**Milling machine vise on a swivel base**

**Who needs it and why**
- Small machine shops and training workshops with light milling machines.
- They clamp short workpieces by hand, often at an angle. Work that lifts as it is gripped spoils the cut.

**What it must do**
- Grip work up to 75 mm wide over its full width, with at least 20 mm of gripping height. Open at least 70 mm.
- Grip with 10 kN at no more than 125 N on the handle, and keep the grip when the hand lets go.
- Hold the moving jaw down with at least 40% of the grip, friction included.
- With work 30 mm off centre at 10 kN, let the moving jaw cock by no more than 0.2 mm across its width.
- Take a full 200 N push on the handle without damage.
- Turn to any angle in the full circle, read to 1 degree, and hold it against a 2 kN cutting force at the jaws.
- Have replaceable gripping faces that stand up to sawn steel.

**Fit**
- Mounts on one 12 mm table T-slot (DIN 650), with two M10 bolts and collar nuts 15 mm high. Play in a 12.00 mm slot: at most 0.05 mm.
- Stands at the table's edge, with the handle beyond it. The handle comes away without tools.
- With the handle off and the swivel at zero: at most 270 mm long, 160 mm wide and 95 mm high.
- Mass at most 8 kg, for one person to lift.

**Environment**
- Indoors, under cutting fluid and steel chips. Fluid must drain from inside.

**Volume and supply**
- 3,000 a year.
- We are a machine-accessory maker with general machining, grinding, welding and painting. Outside suppliers cover castings, forgings, sheet metal, mouldings, heat treatment, plating and standard parts.

# The design

## What the hand and the cutter ask for

Two loads size the vise. The rated case is 10 kN of grip. The overload is 200 N on the handle. With a 126 mm crank that is 25.2 N m.

The cutter adds 2 kN at the jaws. With the vise open, the farthest corner of a gripping face is 59 mm from the swivel's centre, so the swivel must hold 2 kN × 59 mm = 118 N m.

I take friction as 0.12 throughout.

## Keeping the work down

| Choice | Option | Result |
|---|---|---|
| Push on the jaw | Screw straight against the jaw | No downward force; work held high tips the jaw up |
| | **Nut with an overhanging hook** | Pushes forward and down together |
| Hook angle | 25° | Pull-down 0.34 of grip; fails the 0.4 target |
| | **33°** | 0.52 of grip |
| | 45° | 0.87 of grip, but more thrust is lost to friction and the hook is loaded harder |
| Screw thrust | Plain shoulder, 8 mm mean radius | About 200 N on the crank at 10 kN; fails |
| | **Needle thrust bearing** | About 110 N |
| Thread | Tr14 × 3 | About 123 N; almost no margin |
| | **Tr14 × 2** | About 110 N, at 40 turns for full travel |

At 33° the pull-down per newton of push is tan(33° − 6.8°) = 0.49, or 0.52 per newton of grip. With work at the very top of the plates, the lifting moment is grip × 14 mm. The pull-down acts 47.5 mm ahead of the jaw's rear edge and resists with grip × 25 mm, so the jaw stays down.

A hardened half-ball, 14 mm across, sits between hook and jaw. It rocks, so its flat lies fully on the hook: 22.7 kN / 154 mm² = 147 MPa at overload.

## The screw line

The thread's lead angle is 2.8° against a friction angle of 7.1°, so it locks itself. It is left-handed: turning clockwise drives the nut away from the crank and shuts the jaws.

One newton of thrust needs about 1.16 N mm of torque, so 25.2 N m gives 21.7 kN of thrust and about 19 kN of grip. The 11.4 mm shank then sees 213 MPa of compression and 87 MPa of shear, 260 MPa combined. The AXK 1226 bearing is good for 29 kN static, a factor of 1.3.

The nut is 72 mm long. Its rear 23.5 mm is bored plain and backs over the shank, so all 48.5 mm of thread carry at every opening. The jaw pushes the nut up and tips it. Shoulders under the ways and a rail below the nut take this.

## Why the fixed jaw is bolted on

The screw's boss closes one end of the channel, so the nut must enter from the other. Its hook stands 17 mm above the ways and could not pass a cast-on jaw.

The separate jaw passes its thrust through a tongue: 19 kN / (48 × 2.8 mm) = 141 MPa. Four M5 screws resist tipping. With work at the top of the plates the front pair see about 10 kN each, against 12 kN of preload.

The bed is 198 mm long. Two jaws, two plates and 80 mm of opening take 192 mm of it.

## Keeping the moving jaw square

Two guides under the jaw run between the ways with 0.1 mm of total play. Over the jaw's 62.5 mm length this lets an 84 mm plate cock by 0.13 mm. The rear guide arches over the screw boss with 1.5 mm to spare at the crown and 0.5 mm above the flats beside it.

At a full push, work 30 mm off centre twists the jaw with 19 kN × 30 mm = 570 N m. The guides take this near their outer ends, about 53 mm apart, with 10.7 kN each. On 14 × 4 mm that is 191 MPa on average and about 380 MPa at the very ends, where soft iron with a yield of 370 MPa would bed in. So the guides' sides and the way flanks they press on are induction hardened to 50 HRC, 1.5 mm deep, and then ground. At that hardness the iron yields at well over 1000 MPa.

## Turning and locking the body

Bolts in short arc slots would not give a full circle. A circular T-slot does. Bringing the bolt heads in through its lips would leave a gap where a bolt cannot clamp, so they enter through a 20 mm hole in the floor, which a plug closes.

The bolts stand at 51.5 mm radius, just outside the bed. At 12 kN each, friction holds 2 × 12 kN × 0.12 × 51.5 mm = 148 N m.

The base is 22 mm high. Its hold-down seats lie 17 mm below the turning body, which clears the 15 mm nuts if the bolts end within 2 mm of the nuts' tops.

Fluid that gets under the body would stand in the base's hollow and T-slot. Two level 7 mm holes run from the hollow through the slot and out through the base's side. Each opens the hollow's floor over a width of 5.7 mm and cuts 0.5 mm into the slot's floor, so neither keeps a puddle. They are 60° apart, so the two bolts, which stand opposite each other, never cover both.

## Pieces at 3,000 a year

Milling the body from solid would start from a steel block of about 8.5 kg (221 × 123 × 40 mm). Casting puts the metal where it is needed.

| Piece | Material | Process and what it asks |
|---|---|---|
| Body | Ductile iron, EN-GJS-600-3 | Cored sand casting, milled, way flanks induction hardened, ground; draft, and a channel open at one end |
| Swivel base | Cast iron | Sand casting, milled, turned, drilled, engraved; flat underside, room for the T-slot cutter |
| Moving jaw | Ductile iron, EN-GJS-700-2 | Cored casting, milled, guides' sides induction hardened, ground; ball seat reached through the adjusting screw's hole |
| Wedge nut | Ductile iron, EN-GJS-700-2 | Casting, milled, bored, threaded; open hook face |
| Fixed jaw | C45 | Flat bar, milled, ground |
| Jaw plates (2) | O1 tool steel | Drilled soft, hardened to 58 HRC, ground; rounded counterbore floors |
| Half-ball segment | 100Cr6 | Turned, hardened, ground |
| Lead screw | 42CrMo4, 30 HRC | Turned, threaded, hex milled; thread run-out |
| Collar | 11SMnPb30 | Turned, reamed, cross-drilled |
| Pivot | C45 | Turned, ground |
| Table keys (2) | C45 | Sawn from flat bar, counterbored, flanks ground |
| T-bolts (2) | 23MnB4, class 8.8 | Cold headed, thread rolled; radius under the head |
| Crank socket, crank arm | C45 | Drop forged, then machined; 6° draft |

Bought parts: thrust bearing and washers, sintered bush, wave spring washer, cup plug, hinge pin, and the standard screws, nuts and flat washers.

## Order of assembly

1. Press the pivot into the base, feed in the T-bolts from below, press in the plug and screw on the keys.
2. Press the bush into the body. Lower the body on and add washers and nuts.
3. Stack the thrust bearing on the screw, thread on the nut, and slide both in from the fixed jaw's end.
4. Fit the spring washer and collar, set 0.1 mm of end play, and lock the grub screw.
5. Screw a plate to each jaw. Grease the half-ball into its seat, lower the moving jaw over the hook, slide it back and fit the adjusting screw.
6. Bolt on the fixed jaw at 10 N m per screw.
7. Pin the arm into the socket and slip the crank on.

## Check against the brief

| Target | Verdict |
|---|---|
| Work 75 mm wide, 20 mm gripping height | Met: plates 84 × 24 mm |
| Opening 70 mm | Met: 80 mm |
| 10 kN at 125 N | To be tested: about 110 N with the arm leaning on its stop, where its radius is 119 mm, but about 132 N if friction rises to 0.15. The arm must then grow to about 134 mm, which raises the overload by 6% |
| Grip stays | Met by lead angle; under vibration, to be tested |
| Pull-down 40% | Met by calculation: 52% |
| Cocking 0.2 mm | Met for play: 0.13 mm; bedding under load to be tested |
| 200 N without damage | To be tested: the throat of the nut's hook reaches an estimated 306 MPa, against a yield of 400 MPa. With work 30 mm off centre, the guides' hardened ends see about 380 MPa, against well over 1000 MPa |
| Full circle, 1 degree | Full circle met. Reading open: 360 ticks in three lengths, but without numerals nothing marks zero; the base needs them at its 10 degree ticks |
| Hold against 2 kN | Met by calculation: 148 against 118 N m; to be tested |
| Replaceable hard faces | Met: plates at 58 HRC, harder than steel that a saw cuts, on two M6 screws each |
| Slot play 0.05 mm | Met: 0.03 mm |
| M10 bolts, one slot | Met, if the bolts end within 2 mm of the nuts' tops; the body is turned aside to reach the nuts |
| Handle off without tools | Met: it pulls off the hex |
| Handle beyond the table's edge | Met at swivel zero: the crank's ball passes 21 mm beyond the base's end |
| 270 × 160 × 95 mm | Met: 238 × 144 × 86 mm |
| 8 kg | Met: about 7 kg |
| Drainage | Body: side windows and a trough. Base: two 7 mm holes from its hollow and T-slot. Flow to be tested in both |

Trade-offs I accept, except where I call them open:

- Above the rating, work held at one end needs an equal spacer at the other, until a test shows that the hardened guides take it. The brief allows no such condition, so this is open; if the guides bed in, they must be made longer.
- With work at the top of the plates, the fixed jaw's toe should start to lift at about 12 kN, above the rating: its foot bears on both sides of the 6 mm tongue slot, which gives 4 × 12 kN × 6 mm = 288 N m, over 24 mm. The lift of under 0.01 mm is an estimate to be tested; if it is more, the jaw needs a longer foot or larger screws.
- The ways are ground but not hardened on top.
- Open: nothing seals the channel against chips. It needs a cover, which isn't in the model yet, unless a run under chips shows that the screw does without.
- The arm can rock by an estimated 2.5 mm at its ball.
- The swivel nuts stand too close to the bed for a powered socket.
- When the crank is swivelled over the table it cannot make full turns at its full radius, because the screw lies only 45 mm above the table. The arm must be folded outward to pass, or the crank reset on the hex.

design.py (build123d, millimetres) builds the pieces and their assembly, and ends with product, the parts list, where each made piece names the folder of its shop programs. Its other words: bodies: what moves as one, the first standing still; joins: how the copies of a body hold; joints: a tree, each at 0 in the pose drawn; after: joints that move first; holds_by: the pair that keeps a setting, or hand, or load; flexible: thin and springy; stops: copies that meet at the end of a range; couples: gears, screws, belts and cables; order: each copy with the way it comes from, and how far; show: about six seconds of the product at work; stands: false if it is held, hung or bolted down; mounted: what a wall, door or bench holds; comes_out: pulls right out; edge: stands at a table's edge; carries: the load of its use; yearly: how many are made in a year; spec: the ratings, loads, sizes and flows of such a product; turn: leaves its place by turning; lead: screwed in along its way.

FILE: design.py
"""Pull-down milling vise on a swivel base."""

from math import acos, cos, degrees, radians, sin, tan

from build123d import *


PLAY, PRESS = 0.05, 0.03  # sliding and running fits, press fits
DRAFT, FORGE_DRAFT, EDGE = 1.5, 6, 0.5
CAST_R, BLEND_R = 3, 2  # corners of cores, and blends of the castings

# Body: x from the middle of the bed, z from the underside
# The iron ways are ground, and hardened on their flanks but not on top
BED_L, JAW_W, BED_H, BED_R, BED_DRAFT = 198, 80, 40, 3, 1
FLANGE_L, FLANGE_W, FLANGE_R, FLOOR = 221, 101, 13, 7.5
RIM_W, RIM_H, RIM_GAP = 5.5, 10, 72
PIVOT_X, EAR_R, EAR_SLOT = 21, 61.5, 10.5
EAR_MOUTH_L, EAR_NECK = 9, 8.4  # under the washer the slot narrows, and keeps a slack bolt upright
PAD_W, PAD_ANGLE, PAD_H, PAD_SLOPE, SPOT_D, SPOT_Z = 86, 64, 12, 15, 17, 11.5
WINDOW_X, WINDOW_L, WINDOW_H, WINDOW_IN = -88, 38.5, 15.5, 18
GAP, LIP_Z, BAY_X, BAY_Z = 32, 30, -60, 35.5
AXIS_Z, BOSS_X, BOSS_R, BOSS_Z = 23, -80, 15.5, 35
ROOM_W, ROOM_Z, UNDERCUT_W = 54, 28, 46  # channel under the ways
RAIL_X, RAIL_W, RAIL_Z = -66, 24, 9.5  # the nut's rail
PASS_W, PASS_D, PASS_Z = 52, 16, 9  # the rim is milled down where the nut goes in
COLLAR_SEAT_D, COLLAR_SEAT_X, THRUST_SEAT_D, THRUST_SEAT_X = 23, -98, 26.4, -89
BUSH_D, BUSH_L = 18, 8  # the thrust seat's cutter passes through the bush's bore
INDEX_ANGLE, INDEX_Y = 80, 60  # index line on a flat of the far ear
INDEX_X = PIVOT_X + INDEX_Y / tan(radians(INDEX_ANGLE))

# Jaws and plates
CLOSE_X, OPENING, JAW_H, JAW_L = 60, 80, 22, 62.5
PLATE_W, PLATE_H, PLATE_T, PLATE_CHAMFER = 84, 24, 10.5, 0.8
PLATE_SCREW_Y, PLATE_SCREW_Z, PLATE_BORE, PLATE_HOLE = 24, 12, (11, 6.5), 6.6  # M6
FIXED_L = BED_L / 2 - CLOSE_X - PLATE_T
TONGUE_X, TONGUE_W, TONGUE_H = CLOSE_X + PLATE_T + FIXED_L / 2, 6, 3
JAW_SCREW_GRID, JAW_SCREW_BORE, JAW_SCREW_HOLE = (14, 66), (9.5, 5.5), 5.5
M4, M5, M6 = (4, 3.3), (5, 4.2), (6, 5)  # thread, tap drill
JAW_TAP, PLATE_TAP = (15, 18), (14, 17)  # depth of thread and of drill
GUIDE_H, GUIDE_CHAMFER, ARCH_R = 4.5, 6, BOSS_R + 1.5  # the moving jaw's guides keep it square to work held off centre
REAR_WALL, POCKET_W, POCKET_Z, POCKET_LIP, POCKET_GAP = 14, 35, 18.5, 2.5, 1.5
WEDGE, SEGMENT_D, SEAT_X, SEAT_Z = 33, 14, -15, 10  # with friction, pulls down by half of the grip
ADJUSTER = (16, 20)  # the segment's seat is cut through this screw's hole

# Lead screw, Tr14 x 2 left hand (ISO 2904): x from the shoulder's thrust face
THREAD_D, PITCH, FLANK, CREST_GAP, BACKLASH = 14, 2, 15, 0.25, 0.1
SHOULDER_D, SHOULDER_L, SHANK_D, THREAD_X, SCREW_L = 20, 4.5, 11.4, 28, 158
JOURNAL_D, HEX_AF, HEX_L, HEX_LEAD, CENTRE_L = 12, 10, 17.5, 1.2, 2.5
GROOVE_D, GROOVE_W, GROOVE_RAMP = 11, 5, 1
THRUST_D, CAGE_T, RACE_T = 26, 2, 2.75  # AXK 1226 between two LS 1226
COLLAR_D, COLLAR_L = 18, 11.5
COLLAR_FLANGE_D, COLLAR_FLANGE_T, END_PLAY = 22, 1.5, 0.1  # the flange meets the boss before the spring washer is flat
GRUB, GRUB_ANGLE = (4, 4), 45  # narrower than its groove, so that the collar sets the end play
WAVE_D, WAVE_T, WAVE_H, WAVES = (12.5, 17.5), 0.25, 1, 3  # spring washer, squeezed from 1.5 high between collar and bush
PITCH_R = THREAD_D / 2 - PITCH / 4
SCREW_X = THRUST_SEAT_X + CAGE_T + 2 * RACE_T
COLLAR_X = COLLAR_SEAT_X - END_PLAY - COLLAR_L
BUSH_X = COLLAR_X + COLLAR_L + WAVE_H
HEX_X = COLLAR_X - SCREW_X
GROOVE_X = HEX_X + COLLAR_L / 2

# Wedge nut: x from its rear face, z from the screw's axis
NUT_L, NUT_W, NUT_BORE, DECK_Z = 72, 45, 15, 11
HOOK_X, HOOK_Z, NOSE_Z = 6.5, 34, 33
THROAT_R, THROAT_ARC, HOOK_R = 9, 55, 5.5  # the throat leaves the deck in a wide arc where it is pulled hardest, then blends into the face
FACE_Z = DECK_Z + THROAT_R - (THROAT_R - HOOK_R) * cos(radians(THROAT_ARC)) + HOOK_R * sin(radians(WEDGE))  # foot of the hook's face, just under the segment
HEEL_Z = 18.5  # a 45 degree heel backs the hook's neck
NUT_X = SCREW_X + SHOULDER_L + OPENING
NUT_BORE_L = THREAD_X - SHOULDER_L  # only this plain bore backs over the shank: the whole thread carries at every opening
NUT_THREAD_X = NUT_BORE_L - PITCH - (OPENING + THREAD_X + PITCH / 2) % PITCH  # first groove, over a crest of the screw
JAW_X = CLOSE_X - PLATE_T

# Swivel base: x along its ears
BASE_R, BASE_T, BASE_H, BASE_EAR_R, BASE_EAR_ANGLE, SWING = 72, 8, 22, 87.5, 21, -15
RING_R, RING_Z, LAND_R, LAND_Z = 65.5, 17, 67.5, 15.5
TICK_DEPTH, TICK_W, TICK_RUNS = 0.25, 0.4, (1.3, 1.9, 2.4)  # radial run of the 1, 5 and 10 degree ticks
BOLT_R, NECK_W = 51.5, 9
SLOT_W, SLOT_Z, SLOT_H = 14, 8, 7  # for the T-bolts' square heads
ENTRY_D, ENTRY_H, ENTRY_ANGLE = 20, SLOT_Z + 0.5, 37  # the heads come in through the slot's floor, and its walls stay whole
PLUG_H, PLUG_T, PLUG_PRESS = 7.5, 1, 0.1  # a cup plug closes that floor again, and the table backs it
HUB_R, RECESS_R, RECESS_Z = 16, 40, 13
DRAIN_D, DRAIN_R, DRAIN_Z, DRAIN_ANGLES = 7, 26, 11, (60, 120)  # from the hollow through the T-slot, cutting into both floors; the bolts never cover both
PIVOT_D, PIVOT_H, PIVOT_CHAMFER, SPIGOT_D, SPIGOT_L = 16, 9, 0.8, 12, 14
KEY_W, KEY_L, KEY_H, KEYWAY_H, KEY_X, KEY_PLAY = 12, 20, 6, 3, 30, 0.03  # for a DIN 650 12 mm table slot
KEY_BORE, KEY_HOLE, KEYWAY_L = (8, 4.2), 4.5, 94
HOLD_DOWN_X, HOLD_DOWN_D, HOLD_DOWN_Z = 80, 24, 5  # seats for M10 bolts with DIN 6331 nuts, 17 under the swinging body
BOLT_D, BOLT_PITCH, BOLT_L, NUT_AF, NUT_H, WASHER_T = 8, 1.25, 28.5, 13, 6.8, 1.6
BOLT_HEAD, BOLT_HEAD_H, BOLT_CORNERS, BOLT_PLAIN, BOLT_FILLET, BOLT_CHAMFER = 13, 6, 17.6, 7, 0.4, 0.8

# Crank: both pieces from the hinge pin
SOCKET_D, SOCKET_L, FORK_W, FORK_R, FORK_ROOT_X, FORK_H, FLARE, CHEEK_R = 19, 28, 19.5, 8, 10, 21, 3, 3.8
FORK_SLOT, HEX_PLAY = 9.3, 0.1
PIN_D, PIN_L, PIN_CHAMFER = 6, 20, 0.6  # parallel pin ISO 2338, m6
PIN_HOLE = 5.98  # the fork is reamed H7 under the pin's size, for a press fit
EYE_HOLE = PIN_D + PLAY  # the arm swings on the pin
SOCKET_CHAMFER, PIN_MOUTH_D = 0.8, 7
SOCKET_MOUTH_D, PILOT_L = 13, 19  # the mouth is countersunk to find the hex
ARM_L, BALL_D, LEAN, EYE_R, EYE_T = 126, 16, 19.5, 7.5, 9.2
ARM_ROOT, ARM_TIP, NECK_D, NECK_L = (12.5, 8.5), (7.5, 7), 6.5, 22

UP = (Align.CENTER, Align.CENTER, Align.MIN)
DOWN = (Align.CENTER, Align.CENTER, Align.MAX)


def block(x0, x1, width, z0, z1, mode=Mode.ADD):
    """A box from x0 to x1 and z0 to z1, centred on y = 0."""
    with Locations(((x0 + x1) / 2, 0, z0)):
        Box(x1 - x0, width, z1 - z0, align=UP, mode=mode)


def tapped_hole(size, depths):
    """Cutter for a blind thread that runs down from the origin."""
    (thread, drill), (tapped, drilled) = size, depths
    with BuildPart() as p:
        Cylinder(thread / 2, tapped, align=DOWN)
        Cylinder(drill / 2, drilled, align=DOWN)
    return p.part


def groove_width(r, width, way=-1):
    """A thread groove's width at its root (way -1) or mouth (1), from that at the pitch radius."""
    return width + way * 2 * abs(r - PITCH_R) * tan(radians(FLANK))


def thread_grooves(root_r, open_r, width, start, turns):
    """Turns of a left-hand trapezoidal groove about X."""
    root, mouth = groove_width(root_r, width) / 2, groove_width(open_r, width, 1) / 2
    section = Face(Wire.make_polygon([(root_r, 0, -root), (open_r, 0, -mouth), (open_r, 0, mouth), (root_r, 0, root)]))
    turn = Solid.sweep(section, Wire([Edge.make_helix(PITCH, PITCH, PITCH_R, lefthand=True)]), is_frenet=True)
    return [Plane.YZ.offset(start + k * PITCH) * turn for k in range(turns)]


def body_ears():
    """The two round ears, each with a tapering pad for its bolt."""
    with BuildPart() as p:
        Box(3 * EAR_R, 4 * EAR_R, FLOOR, align=UP)
        with BuildSketch(Plane.XY.offset(FLOOR)):
            Trapezoid(PAD_W, EAR_R + 10, PAD_ANGLE, align=(Align.CENTER, Align.MIN))
            mirror(about=Plane.XZ)
        extrude(amount=PAD_H - FLOOR, taper=PAD_SLOPE)
        foot, top = (p.edges().filter_by_position(Axis.Z, z, z).filter_by(lambda e: e.length < 2 * EAR_R) for z in (FLOOR, PAD_H))
        fillet(foot + top, 2.2)
        Cone(EAR_R, EAR_R - BED_H * tan(radians(DRAFT)), BED_H, align=UP, mode=Mode.INTERSECT)
        rim = p.faces().filter_by(GeomType.CONE).sort_by(SortBy.AREA)[-1]
        fillet([e for e in rim.edges() if e.bounding_box().min.Z > 1], 1)
    return p.part


def body_form():
    """The outside of the body casting."""
    spread = (BED_H - FLOOR) * tan(radians(BED_DRAFT))
    with BuildPart() as p:
        with BuildSketch():
            RectangleRounded(FLANGE_L, FLANGE_W, FLANGE_R)
        extrude(amount=FLOOR, taper=DRAFT)
        with BuildSketch(Plane.XY.offset(FLOOR)) as rim:  # round the coolant trough, open at the ears
            inset = FLOOR * tan(radians(DRAFT))
            RectangleRounded(FLANGE_L - 2 * inset, FLANGE_W - 2 * inset, FLANGE_R - inset)
            RectangleRounded(FLANGE_L - 2 * RIM_W, FLANGE_W - 2 * RIM_W, FLANGE_R - RIM_W, mode=Mode.SUBTRACT)
            with Locations((PIVOT_X, 0)):
                Rectangle(RIM_GAP, 2 * FLANGE_W, mode=Mode.SUBTRACT)
            fillet([v for v in rim.vertices() if abs(v.X - PIVOT_X) < RIM_GAP / 2 + 1], 2.5)
        extrude(amount=RIM_H - FLOOR)
        fillet(p.edges().group_by(Axis.Z)[-1], 2.3)
        with Locations((PIVOT_X, 0)):
            add(body_ears())
        with BuildSketch(Plane.XY.offset(FLOOR)):  # bed
            RectangleRounded(BED_L + 2 * spread, JAW_W + 2 * spread, BED_R + spread)
        extrude(amount=BED_H - FLOOR, taper=BED_DRAFT)
        walls = [f for f in p.faces() if f.bounding_box().size.Z > BED_H / 2]
        fillet([e for f in walls for e in f.edges() if e.bounding_box().max.Z < BED_H / 2], BLEND_R)
    return p.part


def body_room(stock=0):
    """The cored channel and side windows; stock stays on the ways' flanks and on the rail."""
    end = BED_L / 2 + 4
    with BuildPart() as p:
        block(BOSS_X, BAY_X, ROOM_W, FLOOR, BAY_Z)
        fillet(p.edges().filter_by(Axis.X) + p.edges().group_by(Axis.X)[0].sort_by(Axis.Z)[:3], CAST_R)
        with BuildSketch(Plane.YZ.offset(BAY_X)), Locations((0, (FLOOR + ROOM_Z) / 2)):
            RectangleRounded(ROOM_W, ROOM_Z - FLOOR, CAST_R)
        extrude(amount=end - BAY_X)
        block(BOSS_X, end, GAP - 2 * stock, AXIS_Z, BED_H + stock)
        with BuildSketch(Plane.YZ.offset(RAIL_X)) as rail:
            Rectangle(ROOM_W, FLOOR, align=(Align.CENTER, Align.MIN))
            Rectangle(RAIL_W, AXIS_Z, align=(Align.CENTER, Align.MIN))
            fillet([v for v in rail.vertices() if abs(v.Y - FLOOR) < 0.1 and abs(v.X) < ROOM_W / 2 - 1], 2.5)
            Rectangle(ROOM_W, RAIL_Z + stock, align=(Align.CENTER, Align.MIN), mode=Mode.INTERSECT)
        extrude(amount=BED_L / 2 - RAIL_X, mode=Mode.SUBTRACT)
        with BuildSketch(Plane.XZ.offset(WINDOW_IN)), Locations((WINDOW_X + WINDOW_L / 2, FLOOR + WINDOW_H / 2)):
            RectangleRounded(WINDOW_L, WINDOW_H, 2.5)
        window = extrude(amount=JAW_W / 2 + 4 - WINDOW_IN)
        mirror(window, Plane.XZ)
    return p.part


def boss_notch(stock=0):
    """The room between the ways over the screw boss."""
    with BuildPart() as p:
        with BuildSketch(Plane.YZ.offset(BOSS_X)) as s:
            with Locations((0, BOSS_Z)):
                Trapezoid(GAP - 2 * stock, BED_H, 90 + DRAFT * bool(stock), align=(Align.CENTER, Align.MIN))
            with Locations((0, AXIS_Z)):
                Circle(BOSS_R, mode=Mode.SUBTRACT)
            fillet(s.vertices().sort_by_distance((0, BOSS_Z))[:2], CAST_R)
        extrude(amount=-FLANGE_L / 2 - BOSS_X)
    return p.part


def make_body():
    with BuildPart() as p:
        add(body_form())
        add([body_room(), boss_notch()], mode=Mode.SUBTRACT)
        chamfer([e for e in p.edges().filter_by(Axis.X).group_by(Axis.Z)[-1] if abs(e.center().Y) < GAP], EDGE)
        block(RAIL_X, BED_L, UNDERCUT_W, AXIS_Z, LIP_Z, Mode.SUBTRACT)
        with BuildSketch(Plane.XY.offset(PASS_Z)), Locations((FLANGE_L / 2, 0)):
            SlotOverall(PASS_W, PASS_D, rotation=90)
        extrude(amount=RIM_H, mode=Mode.SUBTRACT)
        block(TONGUE_X - TONGUE_W / 2, TONGUE_X + TONGUE_W / 2, FLANGE_W, BED_H - TONGUE_H, BED_H, Mode.SUBTRACT)
        with Locations((TONGUE_X, 0, BED_H)), GridLocations(*JAW_SCREW_GRID, 2, 2):
            add(tapped_hole(M5, JAW_TAP), mode=Mode.SUBTRACT)
        for d, x0, x1 in ((COLLAR_SEAT_D, -BED_L / 2 - 2, COLLAR_SEAT_X), (BUSH_D, COLLAR_SEAT_X, BOSS_X), (THRUST_SEAT_D, THRUST_SEAT_X, BOSS_X + 1)):
            with BuildSketch(Plane.YZ.offset(x0)), Locations((0, AXIS_Z)):
                Circle(d / 2)
            extrude(amount=x1 - x0, mode=Mode.SUBTRACT)
        with BuildSketch(), Locations((PIVOT_X, 0)):
            Circle(PIVOT_D / 2)
            with PolarLocations(EAR_R, 2, 90):
                SlotCenterToCenter(2 * (EAR_R - BOLT_R), EAR_NECK)
                SlotOverall(2 * EAR_MOUTH_L, EAR_SLOT)
        extrude(amount=PAD_H, mode=Mode.SUBTRACT)
        with Locations((PIVOT_X, 0, SPOT_Z)), PolarLocations(BOLT_R, 2, 90):
            Cylinder(SPOT_D / 2, PAD_H, align=UP, mode=Mode.SUBTRACT)
        with BuildSketch(), Locations((INDEX_X, INDEX_Y)):  # flat and index line
            Rectangle(EAR_R, PAD_H, align=(Align.CENTER, Align.MIN))
            RegularPolygon(TICK_DEPTH, 3, rotation=-90)
        extrude(amount=PAD_H, mode=Mode.SUBTRACT)
    return p.part


def base_form():
    """The base casting's plate, ears and collar."""
    tangent = BASE_EAR_ANGLE + degrees(acos(BASE_R / BASE_EAR_R))
    with BuildPart() as p:
        with BuildSketch() as outline:
            with BuildLine():
                ears = [CenterArc((0, 0), BASE_EAR_R, a - BASE_EAR_ANGLE, 2 * BASE_EAR_ANGLE) for a in (0, 180)]
                sides = [CenterArc((0, 0), BASE_R, a + tangent, 180 - 2 * tangent) for a in (0, 180)]
                for ear, side, other in zip(ears, sides, ears[::-1]):
                    Line(ear @ 1, side @ 0)
                    Line(side @ 1, other @ 0)
            make_face()
            fillet([v for v in outline.vertices() if abs(v.X) > BASE_R], 3)
        extrude(amount=BASE_T, taper=DRAFT)
        fillet(p.edges().group_by(Axis.Z)[-1], 1.5)
        with Locations((0, 0, BASE_T)):
            Cone(LAND_R, LAND_R - 0.5, LAND_Z - BASE_T, align=UP)
        fillet(p.edges().filter_by(GeomType.CIRCLE).filter_by(lambda e: abs(e.radius - LAND_R) < 0.01), BLEND_R)
    return p.part


def base_recess():
    """The cast hollow round the hub."""
    with BuildPart() as p:
        with BuildSketch(Plane.XZ) as s:
            Polygon((HUB_R + 1, RECESS_Z), (RECESS_R - 1, RECESS_Z), (RECESS_R + 1, BASE_H + 4), (HUB_R - 1, BASE_H + 4), align=None)
            fillet(s.vertices().group_by(Axis.Y)[0], CAST_R)
        revolve(axis=Axis.Z)
    return p.part


def tick_line(run):
    """Radius and height of the two ends of a tick's root."""
    slope = (BASE_H - RING_Z) / (RING_R - EAR_R)
    return [(EAR_R + r, BASE_H - slope * r - TICK_DEPTH) for r in (-0.3, run)]


def tick(run):
    (r0, z0), (r1, z1) = tick_line(run)
    vee = Face(Wire.make_polygon([(r0, 0, z0), (r0, TICK_W, z0 + 2 * TICK_DEPTH), (r0, -TICK_W, z0 + 2 * TICK_DEPTH)]))
    return Solid.extrude(vee, (r1 - r0, 0, z1 - z0))


def make_swivel_base():
    with BuildPart() as p:
        add(base_form())
        with BuildSketch(Plane.XZ):  # graduated ring
            Polygon((0, LAND_Z), (RING_R, LAND_Z), (RING_R, RING_Z), (EAR_R, BASE_H), (0, BASE_H), align=None)
        revolve(axis=Axis.Z)
        add(base_recess(), mode=Mode.SUBTRACT)
        with BuildSketch(Plane.XZ), Locations((BOLT_R, SLOT_Z)):  # T-slot
            Rectangle(SLOT_W, SLOT_H, align=(Align.CENTER, Align.MIN))
            Rectangle(NECK_W, BASE_H, align=(Align.CENTER, Align.MIN))
        revolve(axis=Axis.Z, mode=Mode.SUBTRACT)
        with PolarLocations(BOLT_R, 1, ENTRY_ANGLE):
            Cylinder(ENTRY_D / 2, ENTRY_H, align=UP, mode=Mode.SUBTRACT)
        for angle in DRAIN_ANGLES:
            with Locations((0, 0, DRAIN_Z)), PolarLocations(DRAIN_R, 1, angle):
                Cylinder(DRAIN_D / 2, BASE_R, rotation=(0, 90, 0), align=UP, mode=Mode.SUBTRACT)
        with Locations((0, 0, HOLD_DOWN_Z)), PolarLocations(HOLD_DOWN_X, 2):
            Cylinder(HOLD_DOWN_D / 2, BASE_H, align=UP, mode=Mode.SUBTRACT)
        with BuildSketch():
            SlotOverall(KEYWAY_L, KEY_W)
        extrude(amount=KEYWAY_H, mode=Mode.SUBTRACT)
        with BuildSketch():
            Circle(SPIGOT_D / 2)
            with PolarLocations(KEY_X, 2):
                Circle(M4[0] / 2)
            with PolarLocations(BASE_EAR_R, 2):
                SlotCenterToCenter(2 * (BASE_EAR_R - HOLD_DOWN_X), KEY_W)
        extrude(amount=BASE_H, mode=Mode.SUBTRACT)
        ticks = [tick(run) for run in TICK_RUNS]
        add([Rot(Z=a) * ticks[(a % 5 == 0) + (a % 10 == 0)] for a in range(360)], mode=Mode.SUBTRACT)
    return p.part


def make_pivot():
    with BuildPart() as p:
        Cylinder((PIVOT_D - PLAY) / 2, PIVOT_H, align=UP)
        Cylinder((SPIGOT_D + PRESS) / 2, SPIGOT_L, align=DOWN)
        ends = p.edges().filter_by(GeomType.CIRCLE).sort_by(Axis.Z)
        chamfer([ends[0], ends[-1]], PIVOT_CHAMFER)
    return p.part


def make_entry_plug():
    with BuildPart() as p:
        Cylinder((ENTRY_D + PLUG_PRESS) / 2, PLUG_H, align=DOWN)
        fillet(p.edges().group_by(Axis.Z)[-1], 1.5 * PLUG_T)
        offset(amount=-PLUG_T, openings=p.faces().sort_by(Axis.Z)[0])
    return p.part


def make_table_key():
    with BuildPart() as p:
        Box(KEY_L, KEY_W - KEY_PLAY, KEY_H, align=DOWN)
        CounterBoreHole(KEY_HOLE / 2, KEY_BORE[0] / 2, KEY_BORE[1])
    return p.part

def make_fixed_jaw():
    with BuildPart() as p:
        block(0, FIXED_L, JAW_W, 0, JAW_H)
        block((FIXED_L - TONGUE_W + KEY_PLAY) / 2, (FIXED_L + TONGUE_W - KEY_PLAY) / 2, JAW_W, 0.2 - TONGUE_H, 0)
        with Locations((FIXED_L / 2, 0, JAW_H)), GridLocations(*JAW_SCREW_GRID, 2, 2):
            CounterBoreHole(JAW_SCREW_HOLE / 2, JAW_SCREW_BORE[0] / 2, JAW_SCREW_BORE[1])
        chamfer(p.edges().filter_by(GeomType.CIRCLE).group_by(Axis.Z)[-1], EDGE / 2)
        with Locations(*[Location((0, y, PLATE_SCREW_Z), (0, -90, 0)) for y in (-PLATE_SCREW_Y, PLATE_SCREW_Y)]):
            add(tapped_hole(M6, PLATE_TAP), mode=Mode.SUBTRACT)
    return p.part

def jaw_pocket(depth):
    """The moving jaw's cored hollow, whose front wall hooks under the nut."""
    lip, top = (SEAT_X + POCKET_GAP / cos(radians(WEDGE)) + (z - SEAT_Z) * tan(radians(WEDGE)) for z in (POCKET_LIP, POCKET_Z))
    rear, knee = REAR_WALL - JAW_L, GUIDE_CHAMFER - GUIDE_H  # the front guide's chamfer clears the nut's throat
    with BuildPart() as p:
        with BuildSketch(Plane.XZ):
            Polygon((rear, -depth), (lip + depth + knee, -depth), (lip, knee), (lip, POCKET_LIP), (top, POCKET_Z), (rear, POCKET_Z), align=None)
        extrude(amount=POCKET_W / 2, both=True)
        front = [e for side in p.faces().filter_by(Plane.XZ) for e in side.edges() if e.center().X > -JAW_L / 3]
        fillet(p.faces().sort_by(Axis.Z)[-1].edges() + front, BLEND_R)
    return p.part


def make_moving_jaw():
    with BuildPart() as p:
        block(-JAW_L, 0, JAW_W, 0, JAW_H)
        block(-JAW_L, 0, GAP - 2 * PLAY, -GUIDE_H, 0)
        add(jaw_pocket(GUIDE_H), mode=Mode.SUBTRACT)
        with Locations(Plane.YZ.offset(-JAW_L)), Locations((0, AXIS_Z - BED_H)):  # the rear guide arches over the boss
            Cylinder(ARCH_R, REAR_WALL, align=UP, mode=Mode.SUBTRACT)
        with Locations(Plane.YZ.offset(SEAT_X)), Locations((0, SEAT_Z)):
            Sphere(SEGMENT_D / 2, mode=Mode.SUBTRACT)
            Cylinder(SEGMENT_D / 2, SEGMENT_D, align=DOWN, mode=Mode.SUBTRACT)
        with Locations(Plane.YZ.offset(-JAW_L)), Locations((0, SEAT_Z)):
            Cylinder(ADJUSTER[0] / 2, ADJUSTER[1], align=UP, mode=Mode.SUBTRACT)
        with Locations(Plane.YZ), Locations((-PLATE_SCREW_Y, PLATE_SCREW_Z + PLAY), (PLATE_SCREW_Y, PLATE_SCREW_Z + PLAY)):
            add(tapped_hole(M6, PLATE_TAP), mode=Mode.SUBTRACT)
    return p.part


def make_jaw_plate():
    with BuildPart() as p:
        block(0, PLATE_T, PLATE_W, 0, PLATE_H)
        chamfer(p.edges().filter_by(Axis.Y).group_by(Axis.Z)[0], PLATE_CHAMFER)
        with Locations(Plane.YZ.offset(PLATE_T)), Locations((-PLATE_SCREW_Y, PLATE_SCREW_Z), (PLATE_SCREW_Y, PLATE_SCREW_Z)):
            CounterBoreHole(PLATE_HOLE / 2, PLATE_BORE[0] / 2, PLATE_BORE[1])
        floors = p.faces().filter_by(Plane.YZ).group_by(Axis.X)[1]
        fillet([e for face in floors for e in face.outer_wire().edges()], EDGE)
    return p.part


def hook_x(z):
    """Where the hook's overhanging face lies at height z of the nut."""
    return JAW_X + SEAT_X - NUT_X + (z - (BED_H + SEAT_Z - AXIS_Z)) * tan(radians(WEDGE))


def make_wedge_nut():
    sole = RAIL_Z - AXIS_Z
    with BuildPart() as p:
        with BuildSketch(Plane.XZ) as side:
            with BuildLine():
                face = Line((hook_x(NOSE_Z), NOSE_Z), (hook_x(FACE_Z), FACE_Z))
                blend = JernArc(face @ 1, face % 1, HOOK_R, 90 + WEDGE - THROAT_ARC)
                throat = JernArc(blend @ 1, blend % 1, THROAT_R, THROAT_ARC)
                Polyline(throat @ 1, (NUT_L, DECK_Z), (NUT_L, sole), (0, sole), (0, HEEL_Z - HOOK_X), (HOOK_X, HEEL_Z), (HOOK_X, HOOK_Z), (hook_x(NOSE_Z), HOOK_Z), face @ 0)
            make_face()
            fillet(side.vertices().sort_by_distance((HOOK_X, HEEL_Z))[0], HOOK_R)
        extrude(amount=(GAP - 2 * PLAY) / 2, both=True)
        with BuildSketch(Plane.YZ), Locations((0, sole)):  # shoulders under the ways
            Trapezoid(NUT_W, LIP_Z - RAIL_Z - PLAY, 90 - DRAFT, align=(Align.CENTER, Align.MIN))
        extrude(amount=NUT_L)
        with Locations(Plane.YZ):
            Cylinder((THREAD_D - PITCH) / 2, NUT_L, align=UP, mode=Mode.SUBTRACT)
            Cylinder(NUT_BORE / 2, NUT_BORE_L, align=UP, mode=Mode.SUBTRACT)
        turns = int((NUT_L - NUT_THREAD_X) / PITCH) + 2
        add(thread_grooves(THREAD_D / 2 + CREST_GAP, (THREAD_D - PITCH) / 2 - 0.2, PITCH / 2, NUT_THREAD_X, turns), mode=Mode.SUBTRACT)
    return p.part


def make_segment():
    with BuildPart() as p:
        Sphere(SEGMENT_D / 2, arc_size1=0, align=None)
    return p.part


def screw_outline():
    """(x, diameter) along the lead screw, from its hex to its tip."""
    journal, end = JOURNAL_D - PLAY, HEX_X - HEX_L
    groove = GROOVE_X - GROOVE_W / 2, GROOVE_X + GROOVE_W / 2
    ramp = (THREAD_D - SHANK_D) / 2
    return [(end, journal - 2 * HEX_LEAD), (end + HEX_LEAD, journal),
            (groove[0] - GROOVE_RAMP, journal), (groove[0], GROOVE_D), (groove[1], GROOVE_D), (groove[1] + GROOVE_RAMP, journal), (0, journal),
            (0, SHOULDER_D), (SHOULDER_L - EDGE, SHOULDER_D), (SHOULDER_L, SHOULDER_D - 2 * EDGE), (SHOULDER_L, THREAD_D), (SHOULDER_L + ramp, SHANK_D),
            (THREAD_X - ramp, SHANK_D), (THREAD_X, THREAD_D), (SCREW_L - ramp, THREAD_D), (SCREW_L, SHANK_D)]


def make_lead_screw():
    with BuildPart() as p:
        with BuildSketch():
            end, mouth = HEX_X - HEX_L, CENTRE_L * tan(radians(30))
            Polygon((end, mouth), (end + CENTRE_L, 0), (SCREW_L - CENTRE_L, 0), (SCREW_L, mouth), *[(x, d / 2) for x, d in screw_outline()[::-1]], align=None)
        revolve(axis=Axis.X)
        with BuildSketch(Plane.YZ.offset(HEX_X)):
            Circle(JOURNAL_D)
            RegularPolygon(HEX_AF / 2, 6, major_radius=False, rotation=30, mode=Mode.SUBTRACT)
        extrude(amount=-HEX_L, mode=Mode.SUBTRACT)
        first, last = THREAD_X // PITCH - 1, SCREW_L // PITCH + 1
        add(thread_grooves((THREAD_D - PITCH) / 2 - CREST_GAP, THREAD_D / 2 + 0.2, PITCH / 2 + BACKLASH, first * PITCH, last - first), mode=Mode.SUBTRACT)
    return p.part


def make_collar():
    with BuildPart() as p:
        Cylinder(COLLAR_D / 2, COLLAR_L, align=UP)
        chamfer(p.edges().sort_by(Axis.Z)[0], EDGE)
        with Locations((0, 0, COLLAR_L)):
            Cylinder(COLLAR_FLANGE_D / 2, COLLAR_FLANGE_T, align=DOWN)
        Hole(JOURNAL_D / 2)
        with Locations(Plane.YZ), Locations((0, COLLAR_L / 2)):
            Cylinder(GRUB[0] / 2, COLLAR_D, align=UP, mode=Mode.SUBTRACT)
    return p.part


def make_spring_washer():
    rise = {a: (WAVE_H - WAVE_T) * (1 + cos(radians(WAVES * a))) / 2 for a in range(0, 360, 15)}
    rims = [Edge.make_spline([(d / 2 * cos(radians(a)), d / 2 * sin(radians(a)), z) for a, z in rise.items()], periodic=True) for d in WAVE_D]
    with BuildPart() as p:
        add(Solid.extrude(Face.make_surface_from_curves(*rims), (0, 0, WAVE_T)))
    return p.part


def socket_form(stock=0):
    """The socket forging; stock stays on its mouth."""
    with BuildPart() as p:
        with BuildSketch(Plane.XZ):
            with BuildLine():
                nose = CenterArc((0, 0), FORK_R, 104, 152)
                Polyline(nose @ 1, (FORK_ROOT_X, -FORK_H / 2), (SOCKET_L, -FORK_H / 2), (SOCKET_L, FORK_H / 2), (FORK_ROOT_X, FORK_H / 2), nose @ 0)
            make_face()
        extrude(amount=FORK_W / 2, both=True, taper=FORGE_DRAFT)
        fillet([e for face in p.faces().filter_by(Plane.XZ) for e in face.edges()], CHEEK_R)
        with BuildSketch() as flare:
            wide = SOCKET_D / 2 + FLARE
            Polygon((-FORK_H, 0), (SOCKET_L, 0), (SOCKET_L, SOCKET_D / 2 - 1), (FORK_ROOT_X + 2 * FLARE, SOCKET_D / 2 - 1), (FORK_ROOT_X, wide), (-FORK_H, wide), align=None)
            fillet(flare.vertices().sort_by_distance((FORK_ROOT_X, wide))[0], 5)
        revolve(axis=Axis.X, mode=Mode.INTERSECT)
        with Locations(Plane.YZ.offset(FORK_ROOT_X)):  # barrel
            Cylinder(SOCKET_D / 2, SOCKET_L + stock - FORK_ROOT_X, align=UP)
    return p.part


def make_crank_socket():
    with BuildPart() as p:
        add(socket_form())
        chamfer(p.faces().sort_by(Axis.X)[-1].edges(), SOCKET_CHAMFER)
        with Locations(Plane.YZ.offset(SOCKET_L)):
            CounterSinkHole(HEX_AF / 2, SOCKET_MOUTH_D / 2, PILOT_L, 90)
        block(-FORK_H, FORK_ROOT_X, FORK_SLOT, -FORK_H, FORK_H, Mode.SUBTRACT)
        with BuildSketch(Plane.YZ.offset(FORK_ROOT_X)):
            RegularPolygon((HEX_AF + HEX_PLAY) / 2, 6, major_radius=False, rotation=30)
        extrude(amount=SOCKET_L, mode=Mode.SUBTRACT)
        with Locations(Plane.XZ.offset(FORK_W / 2)):
            CounterSinkHole(PIN_HOLE / 2, PIN_MOUTH_D / 2, 2 * FORK_W, 90)
    return p.part


def arm_form(stock=0):
    """The arm forging; stock stays on both faces of its eye."""
    with BuildPart() as p:
        for z, (w, t) in ((0, ARM_ROOT), (ARM_L, ARM_TIP)):
            with BuildSketch(Plane.XY.offset(z)) as s:
                edge = w / 2 - t / 2 * tan(radians(FORGE_DRAFT))
                Polygon((w / 2, 0), (edge, t / 2), (-edge, t / 2), (-w / 2, 0), (-edge, -t / 2), (edge, -t / 2), align=None)
                fillet([v for v in s.vertices() if abs(v.Y) > 1], 2.2)
        loft(ruled=True)
        with BuildSketch(Plane.XZ):  # ball and neck
            with BuildLine():
                ball = CenterArc((0, ARM_L), BALL_D / 2, 90, -135)
                neck = TangentArc((NECK_D / 2, ARM_L - NECK_L), ball @ 1, tangent=(0, 1))
                Polyline(neck @ 0, (0, ARM_L - NECK_L), ball @ 0)
            make_face()
        revolve(axis=Axis.Z)
        with BuildSketch(Plane.XZ):
            Circle(EYE_R)
        extrude(amount=EYE_T / 2 + stock, both=True, taper=FORGE_DRAFT)
    return p.part


def make_crank_arm():
    with BuildPart() as p:
        add(arm_form())
        Cylinder(EYE_HOLE / 2, 2 * EYE_T, rotation=(90, 0, 0), mode=Mode.SUBTRACT)
    return p.part


def make_cap_screw(d, length, head_d, key):
    with BuildPart() as p:
        Cylinder(head_d / 2, d, align=UP)
        Cylinder(d / 2, length, align=DOWN)
        ends = p.edges().filter_by(GeomType.CIRCLE).sort_by(Axis.Z)
        chamfer([ends[0], ends[-1]], d / 10)
        with BuildSketch(Plane.XY.offset(d)):
            RegularPolygon(key / 2, 6, major_radius=False)
        extrude(amount=-0.55 * d, mode=Mode.SUBTRACT)
    return p.part


def make_set_screw(d, length, key):
    with BuildPart() as p:
        Cylinder(d / 2, length, align=DOWN)
        chamfer(p.edges().sort_by(Axis.Z)[0], d / 10)
        with BuildSketch():
            RegularPolygon(key / 2, 6, major_radius=False)
        extrude(amount=-0.4 * length, mode=Mode.SUBTRACT)
    return p.part


def make_ring(bore, outside, thickness):
    with BuildPart() as p:
        Cylinder(outside / 2, thickness, align=UP)
        Hole(bore / 2)
    return p.part


def make_t_bolt():
    with BuildPart() as p:
        Cylinder(BOLT_CORNERS / 2, BOLT_HEAD_H, align=UP)
        Box(BOLT_HEAD, BOLT_HEAD, BOLT_HEAD_H, align=UP, mode=Mode.INTERSECT)
        Cylinder(BOLT_D / 2, BOLT_L, align=DOWN)
        fillet(p.edges().filter_by(GeomType.CIRCLE).group_by(Axis.Z)[1].sort_by(SortBy.RADIUS)[0], BOLT_FILLET)
        chamfer(p.edges().sort_by(Axis.Z)[0], BOLT_CHAMFER)
    return p.part


def make_swivel_nut():
    with BuildPart() as p:
        with BuildSketch():
            RegularPolygon(NUT_AF / 2, 6, major_radius=False)
        extrude(amount=NUT_H)
        with BuildSketch(Plane.XZ):
            bore, face, corner = BOLT_D / 2, NUT_AF / 2 - 0.2, NUT_AF / 2 + 1.2
            Polygon((bore, 0), (face, 0), (corner, 0.8), (corner, NUT_H - 0.8), (face, NUT_H), (bore, NUT_H), align=None)
        revolve(axis=Axis.Z, mode=Mode.INTERSECT)
    return p.part


def make_hinge_pin():
    with BuildPart() as p:
        Cylinder(PIN_D / 2, PIN_L, align=UP)
        chamfer(p.edges().filter_by(GeomType.CIRCLE), PIN_CHAMFER)
    return p.part


# Heights above the keys' undersides; in use the keys sink into the table's slot and the base lies on the table
BASE_Z = KEY_H - KEYWAY_H
BODY_Z = BASE_Z + BASE_H
WAYS_Z = BODY_Z + BED_H
SCREW_Z = BODY_Z + AXIS_Z
PIN_X = COLLAR_X - SOCKET_L

if __name__ == "__main__":
    on_base = Location((PIVOT_X, 0, BASE_Z), (0, 0, SWING))
    keys = [on_base * Location((x, 0, KEYWAY_H - KEY_H), (180, 0, 0)) for x in (-KEY_X, KEY_X)]
    bolts = [Pos(PIVOT_X, y) for y in (-BOLT_R, BOLT_R)]
    plates = [Pos(JAW_X, 0, WAYS_Z + PLAY), Location((CLOSE_X + PLATE_T, 0, WAYS_Z), (0, 0, 180))]
    on_axis = lambda x: Location((x, 0, SCREW_Z), (0, 90, 0))
    collar = on_axis(COLLAR_X) * Rot(Z=180 - GRUB_ANGLE)
    key, t_bolt, nut, plate = make_table_key(), make_t_bolt(), make_swivel_nut(), make_jaw_plate()
    key_screw, jaw_screw, plate_screw = make_cap_screw(4, 8, 7, 3), make_cap_screw(5, 30, 8.5, 4), make_cap_screw(6, 16, 10, 5)
    washer, race = make_ring(8.4, 16, WASHER_T), make_ring(JOURNAL_D, THRUST_D, RACE_T)
    assembly = Compound(children=[
        on_base * make_swivel_base(),  # Swivel base-1
        Pos(PIVOT_X, 0, BODY_Z) * make_pivot(),  # Pivot-1
        on_base * Rot(Z=ENTRY_ANGLE) * Pos(BOLT_R, 0, SLOT_Z) * make_entry_plug(),  # Entry plug-1
        *[place * key for place in keys],  # Table key
        *[place * Pos(Z=-KEY_BORE[1]) * key_screw for place in keys],  # Key screw
        Pos(Z=BODY_Z) * make_body(),  # Body-1
        *[place * Location((0, 0, BASE_Z + SLOT_Z + SLOT_H), (180, 0, 0)) * t_bolt for place in bolts],  # T-bolt
        *[place * Pos(Z=BODY_Z + SPOT_Z) * washer for place in bolts],  # Swivel washer
        *[place * Pos(Z=BODY_Z + SPOT_Z + WASHER_T) * nut for place in bolts],  # Swivel nut
        Pos(CLOSE_X + PLATE_T, 0, WAYS_Z) * make_fixed_jaw(),  # Fixed jaw-1
        *[Pos(TONGUE_X, 0, WAYS_Z + JAW_H - JAW_SCREW_BORE[1]) * place * jaw_screw for place in GridLocations(*JAW_SCREW_GRID, 2, 2)],  # Jaw screw
        Pos(JAW_X, 0, WAYS_Z) * make_moving_jaw(),  # Moving jaw-1
        *[place * plate for place in plates],  # Jaw plate
        *[place * Location((PLATE_T - PLATE_BORE[1], y, PLATE_SCREW_Z), (0, 90, 0)) * plate_screw for place in plates for y in (-PLATE_SCREW_Y, PLATE_SCREW_Y)],  # Plate screw
        Pos(NUT_X, 0, SCREW_Z) * make_wedge_nut(),  # Wedge nut-1
        Location((JAW_X + SEAT_X, 0, WAYS_Z + SEAT_Z), (0, 90 + WEDGE, 0)) * make_segment(),  # Segment-1
        Location((NUT_X + HOOK_X - ADJUSTER[1], 0, WAYS_Z + SEAT_Z), (0, -90, 0)) * make_set_screw(*ADJUSTER, 8),  # Adjusting screw-1
        Pos(SCREW_X, 0, SCREW_Z) * make_lead_screw(),  # Lead screw-1
        *[on_axis(x) * race for x in (THRUST_SEAT_X, SCREW_X - RACE_T)],  # Thrust washer
        on_axis(THRUST_SEAT_X + RACE_T) * make_ring(JOURNAL_D, THRUST_D, CAGE_T),  # Thrust bearing-1
        on_axis(BUSH_X) * make_ring(JOURNAL_D, BUSH_D + PRESS, BUSH_L),  # Bush-1
        on_axis(BUSH_X - WAVE_H) * make_spring_washer(),  # Spring washer-1
        collar * make_collar(),  # Collar-1
        collar * Location((GROOVE_D / 2 + GRUB[1], 0, COLLAR_L / 2), (0, 90, 0)) * make_set_screw(*GRUB, 2),  # Grub screw-1
        Pos(PIN_X, 0, SCREW_Z) * make_crank_socket(),  # Crank socket-1
        Location((PIN_X, 0, SCREW_Z), (0, LEAN, 0)) * make_crank_arm(),  # Crank arm-1
        Location((PIN_X, PIN_L / 2, SCREW_Z), (90, 0, 0)) * make_hinge_pin(),  # Hinge pin-1
    ])

BLUE = "#1b3fae paint"
GRIP, HAND, FULL_GRIP = 10000, 200, 19000  # rated clamping force, a hand's full force on the ball, and the grip that this gives, N
TURN = 360 * OPENING / PITCH


def copies(name, *numbers):
    return [f"{name}-{n}" for n in numbers]


product = {
    "name": "Pull-down milling vise, 80 mm, on a swivel base",
    "yearly": 3000,
    "pieces": {
        "Body": {"folder": "body", "material": "ductile iron", "finish": BLUE},  # EN-GJS-600-3; ways, slides, bores and underside are bare; way flanks induction hardened to 50 HRC
        "Swivel base": {"folder": "swivel_base", "material": "cast iron", "finish": BLUE},  # scale ring, top and underside are bare
        "Pivot": {"folder": "pivot", "material": "steel C45", "finish": "steel"},
        "Table key": {"folder": "table_key", "material": "steel C45", "finish": "blackened steel"},
        "Fixed jaw": {"folder": "fixed_jaw", "material": "steel C45", "finish": "steel"},
        "Moving jaw": {"folder": "moving_jaw", "material": "ductile iron", "finish": "steel"},  # EN-GJS-700-2, which yields at 420 MPa; guides' sides induction hardened to 50 HRC
        "Jaw plate": {"folder": "jaw_plate", "material": "tool steel O1", "finish": "steel"},
        "Wedge nut": {"folder": "wedge_nut", "material": "ductile iron", "finish": "cast iron"},  # EN-GJS-700-2, which yields at 400 MPa in so thick a casting
        "Segment": {"folder": "segment", "material": "bearing steel 100Cr6", "finish": "steel"},
        "Lead screw": {"folder": "lead_screw", "material": "alloy steel 42CrMo4", "finish": "blackened steel"},  # bar quenched and tempered to 30 HRC
        "Collar": {"folder": "collar", "material": "free-cutting steel 11SMnPb30", "finish": "blackened steel"},
        "Crank socket": {"folder": "crank_socket", "material": "steel C45", "finish": "black paint"},
        "Crank arm": {"folder": "crank_arm", "material": "steel C45", "finish": "black paint"},
        "T-bolt": {"folder": "t_bolt", "material": "bolt steel 23MnB4", "finish": "blackened steel"},
        "Hinge pin": {"bought": "ISO2338 6x20", "finish": "steel"},
        "Key screw": {"bought": "ISO4762 M4x8", "finish": "blackened steel"},
        "Jaw screw": {"bought": "ISO4762 M5x30 12.9", "finish": "blackened steel"},  # tightened to 10 Nm, 12 kN each
        "Plate screw": {"bought": "ISO4762 M6x16", "finish": "blackened steel"},
        "Adjusting screw": {"bought": "ISO4026 M16x20", "finish": "blackened steel"},  # has a locking patch, and is backed off 0.2 from the hook that it touches here
        "Grub screw": {"bought": "ISO4026 M4x4", "finish": "blackened steel"},  # set with threadlocker
        "Spring washer": {"bought": "wave spring washer 12.5 x 17.5 x 0.25, free height 1.5", "material": "spring steel", "finish": "blackened steel", "flexible": True},
        "Bush": {"bought": "oiled sintered bush ISO 2795, 12 x 18 x 8", "material": "sintered bronze", "finish": "bronze", "grams": 8},
        "Entry plug": {"bought": "cup core plug, 20 x 7.5", "material": "steel DC01", "finish": "zinc steel", "grams": 4},
        "Swivel washer": {"bought": "ISO7089 M8", "finish": "blackened steel"},
        "Swivel nut": {"bought": "ISO4032 M8", "finish": "blackened steel"},
        "Thrust bearing": {"bought": "needle thrust bearing AXK 1226, 12 x 26 x 2", "material": "bearing steel 100Cr6", "finish": "steel", "grams": 3},  # 29 kN static, packed with grease
        "Thrust washer": {"bought": "ground raceway washer LS 1226, 12 x 26 x 2.75", "material": "bearing steel 100Cr6", "finish": "steel", "grams": 9},
    },

    "bodies": {
        "base": ["Swivel base-1", "Pivot-1", "Entry plug-1", *copies("Table key", 1, 2), *copies("Key screw", 1, 2)],
        "vise": ["Body-1", "Bush-1", "Fixed jaw-1", "Jaw plate-2", *copies("Jaw screw", 1, 2, 3, 4), *copies("Plate screw", 3, 4), *copies("T-bolt", 1, 2), *copies("Swivel washer", 1, 2), "Thrust washer-1"],
        "near nut": ["Swivel nut-1"],
        "far nut": ["Swivel nut-2"],
        "screw": ["Lead screw-1", "Spring washer-1", "Collar-1", "Grub screw-1", "Thrust bearing-1", "Thrust washer-2"],  # the needle cage turns at half speed
        # Jaw and segment float a little on the nut's wedge, which pulls the jaw down
        "jaw": ["Wedge nut-1", "Moving jaw-1", "Segment-1", "Adjusting screw-1", "Jaw plate-1", *copies("Plate screw", 1, 2)],
        "socket": ["Crank socket-1", "Hinge pin-1"],
        "arm": ["Crank arm-1"],
    },
    "joins": [["Pivot-1", "Swivel base-1", "press"], ["Entry plug-1", "Swivel base-1", "press"], ["Bush-1", "Body-1", "press"], ["Hinge pin-1", "Crank socket-1", "press"]],

    "joints": [
        {"name": "swivel", "type": "hinge", "on": "base", "moves": "vise", "at": [PIVOT_X, 0, BODY_Z], "axis": [0, 0, 1],
         "after": {"near lock": 120, "far lock": 120}, "holds_by": ["Body-1", "Swivel base-1"]},  # squeezed together by the two T-bolts
        *[{"name": f"{side} lock", "type": "screw", "on": "vise", "moves": f"{side} nut", "at": [PIVOT_X, y, BODY_Z], "axis": [0, 0, 1], "pitch": BOLT_PITCH,
           "range": [0, 2520], "comes_out": True} for side, y in (("near", -BOLT_R), ("far", BOLT_R))],
        {"name": "crank", "type": "hinge", "on": "vise", "moves": "screw", "at": [SCREW_X, 0, SCREW_Z], "axis": [1, 0, 0], "range": [-TURN, 0],
         "holds_by": ["Spring washer-1", "Bush-1"]},  # this only stays the idle crank; the self-locking thread keeps the grip
        {"name": "jaw", "type": "slide", "on": "vise", "moves": "jaw", "at": [JAW_X, 0, WAYS_Z], "axis": [1, 0, 0], "range": [-OPENING, 0]},
        {"name": "crank off", "type": "slide", "on": "screw", "moves": "socket", "at": [COLLAR_X, 0, SCREW_Z], "axis": [-1, 0, 0], "range": [0, HEX_L], "comes_out": True},
        {"name": "arm", "type": "hinge", "on": "socket", "moves": "arm", "at": [PIN_X, 0, SCREW_Z], "axis": [0, -1, 0], "range": [0, 180 + 2 * LEAN], "holds_by": "hand"},
    ],
    "couples": [{"follows": "jaw", "drive": "crank", "ratio": PITCH / 360, "left": True, "between": ["Wedge nut-1", "Lead screw-1"]}],
    "stops": [
        {"joint": "jaw", "at": 0, "between": ["Jaw plate-1", "Jaw plate-2"]},
        {"joint": "jaw", "at": -OPENING, "between": ["Wedge nut-1", "Lead screw-1"]},
        {"joint": "crank off", "at": 0, "between": ["Crank socket-1", "Collar-1"]},
        {"joint": "arm", "at": 0, "between": ["Crank arm-1", "Crank socket-1"]},
        {"joint": "arm", "at": 180 + 2 * LEAN, "between": ["Crank arm-1", "Crank socket-1"]},
    ],
    "order": [
        {"put": ["Swivel base-1"]},
        {"put": ["Pivot-1"], "from": [0, 0, 1], "travel": 20},
        *[{"put": [f"T-bolt-{n}"], "turn": {"at": [PIVOT_X, 0, 0], "axis": [0, 0, 1], "angle": ENTRY_ANGLE + SWING - angle}, "from": [0, 0, -1], "travel": 45} for n, angle in ((1, -90), (2, 90))],
        {"put": ["Entry plug-1"], "from": [0, 0, -1], "travel": 15},
        {"put": copies("Table key", 1, 2), "from": [0, 0, -1], "travel": 10},
        {"put": copies("Key screw", 1, 2), "from": [0, 0, -1], "travel": 15},
        {"group": "body", "steps": [{"put": ["Body-1"]}, {"put": ["Bush-1"], "from": [-1, 0, 0], "travel": 25}]},
        {"put": ["@body"], "from": [0, 0, 1], "travel": 30},
        {"put": copies("Swivel washer", 1, 2), "from": [0, 0, 1], "travel": 35},
        {"put": copies("Swivel nut", 1, 2), "from": [0, 0, 1], "travel": 35},
        {"group": "drive", "steps": [
            {"put": ["Lead screw-1"]},
            *[{"put": [name], "from": [-1, 0, 0], "travel": 55} for name in ("Thrust washer-2", "Thrust bearing-1", "Thrust washer-1")],
            {"put": ["Wedge nut-1"], "from": [1, 0, 0], "travel": 76, "lead": -PITCH, "at": [NUT_X, 0, SCREW_Z]}]},
        {"put": ["@drive"], "from": [1, 0, 0], "travel": 240},
        {"put": ["Spring washer-1"], "from": [-1, 0, 0], "travel": 35},
        {"put": ["Collar-1"], "from": [-1, 0, 0], "travel": 35},
        {"put": ["Grub screw-1"], "from": [0, sin(radians(GRUB_ANGLE)), cos(radians(GRUB_ANGLE))], "travel": 10},
        {"group": "moving jaw", "steps": [
            {"put": ["Moving jaw-1"]},
            {"put": ["Segment-1"], "path": [[-15, 0, 0], [0, 0, -25]]},  # grease keeps it in its seat until the hook shuts it in
            {"put": ["Jaw plate-1"], "from": [1, 0, 0], "travel": 10},
            {"put": copies("Plate screw", 1, 2), "from": [1, 0, 0], "travel": 25}]},
        {"put": ["@moving jaw"], "path": [[8, 0, 8], [0, 0, 30]]},
        {"put": ["Adjusting screw-1"], "from": [-1, 0, 0], "travel": 25},
        {"group": "fixed jaw", "steps": [
            {"put": ["Fixed jaw-1"]},
            {"put": ["Jaw plate-2"], "from": [-1, 0, 0], "travel": 10},
            {"put": copies("Plate screw", 3, 4), "from": [-1, 0, 0], "travel": 25}]},
        {"put": ["@fixed jaw"], "from": [0, 0, 1], "travel": 30},
        {"put": copies("Jaw screw", 1, 2, 3, 4), "from": [0, 0, 1], "travel": 35},
        {"group": "crank", "steps": [
            {"put": ["Crank socket-1"]},
            {"put": ["Crank arm-1"], "from": [-1, 0, 0], "travel": 25},
            {"put": ["Hinge pin-1"], "from": [0, -1, 0], "travel": 25}]},
        {"put": ["@crank"], "from": [-1, 0, 0], "travel": 25},
    ],
    "show": [
        {"move": {"crank": -TURN / 2}, "seconds": 3.5, "steady": True},
        {"move": {"near lock": 120, "far lock": 120}, "seconds": 0.4},
        {"move": {"swivel": 30}, "seconds": 0.9},
        {"move": {"near lock": 0, "far lock": 0}, "seconds": 0.4},
        {"move": {"crank": -TURN / 4}, "seconds": 1.8, "steady": True},
    ],
    "carries": [{"on": ["Body-1"], "newtons": 2000}],
    "spec": {
        "work": [{"drive": "crank", "by": "hand", "out": "jaw", "travel": OPENING, "newtons": GRIP}],
        "loads": [{"on": "Jaw plate-2", "newtons": FULL_GRIP, "way": [1, 0, 0], "at": [CLOSE_X, 0, WAYS_Z + PLATE_H / 2]},
                  {"on": "Jaw plate-1", "newtons": FULL_GRIP, "way": [-1, 0, 0], "at": [CLOSE_X, 0, WAYS_Z + PLATE_H / 2]},
                  {"joint": "crank", "newton_metres": HAND * ARM_L / 1000}],
        "grams": 7000,
    },
    "stands": False,
    "mounted": ["Swivel base-1"],
    "edge": [-1, 0, 70],  # the crank turns beyond the table's edge
}
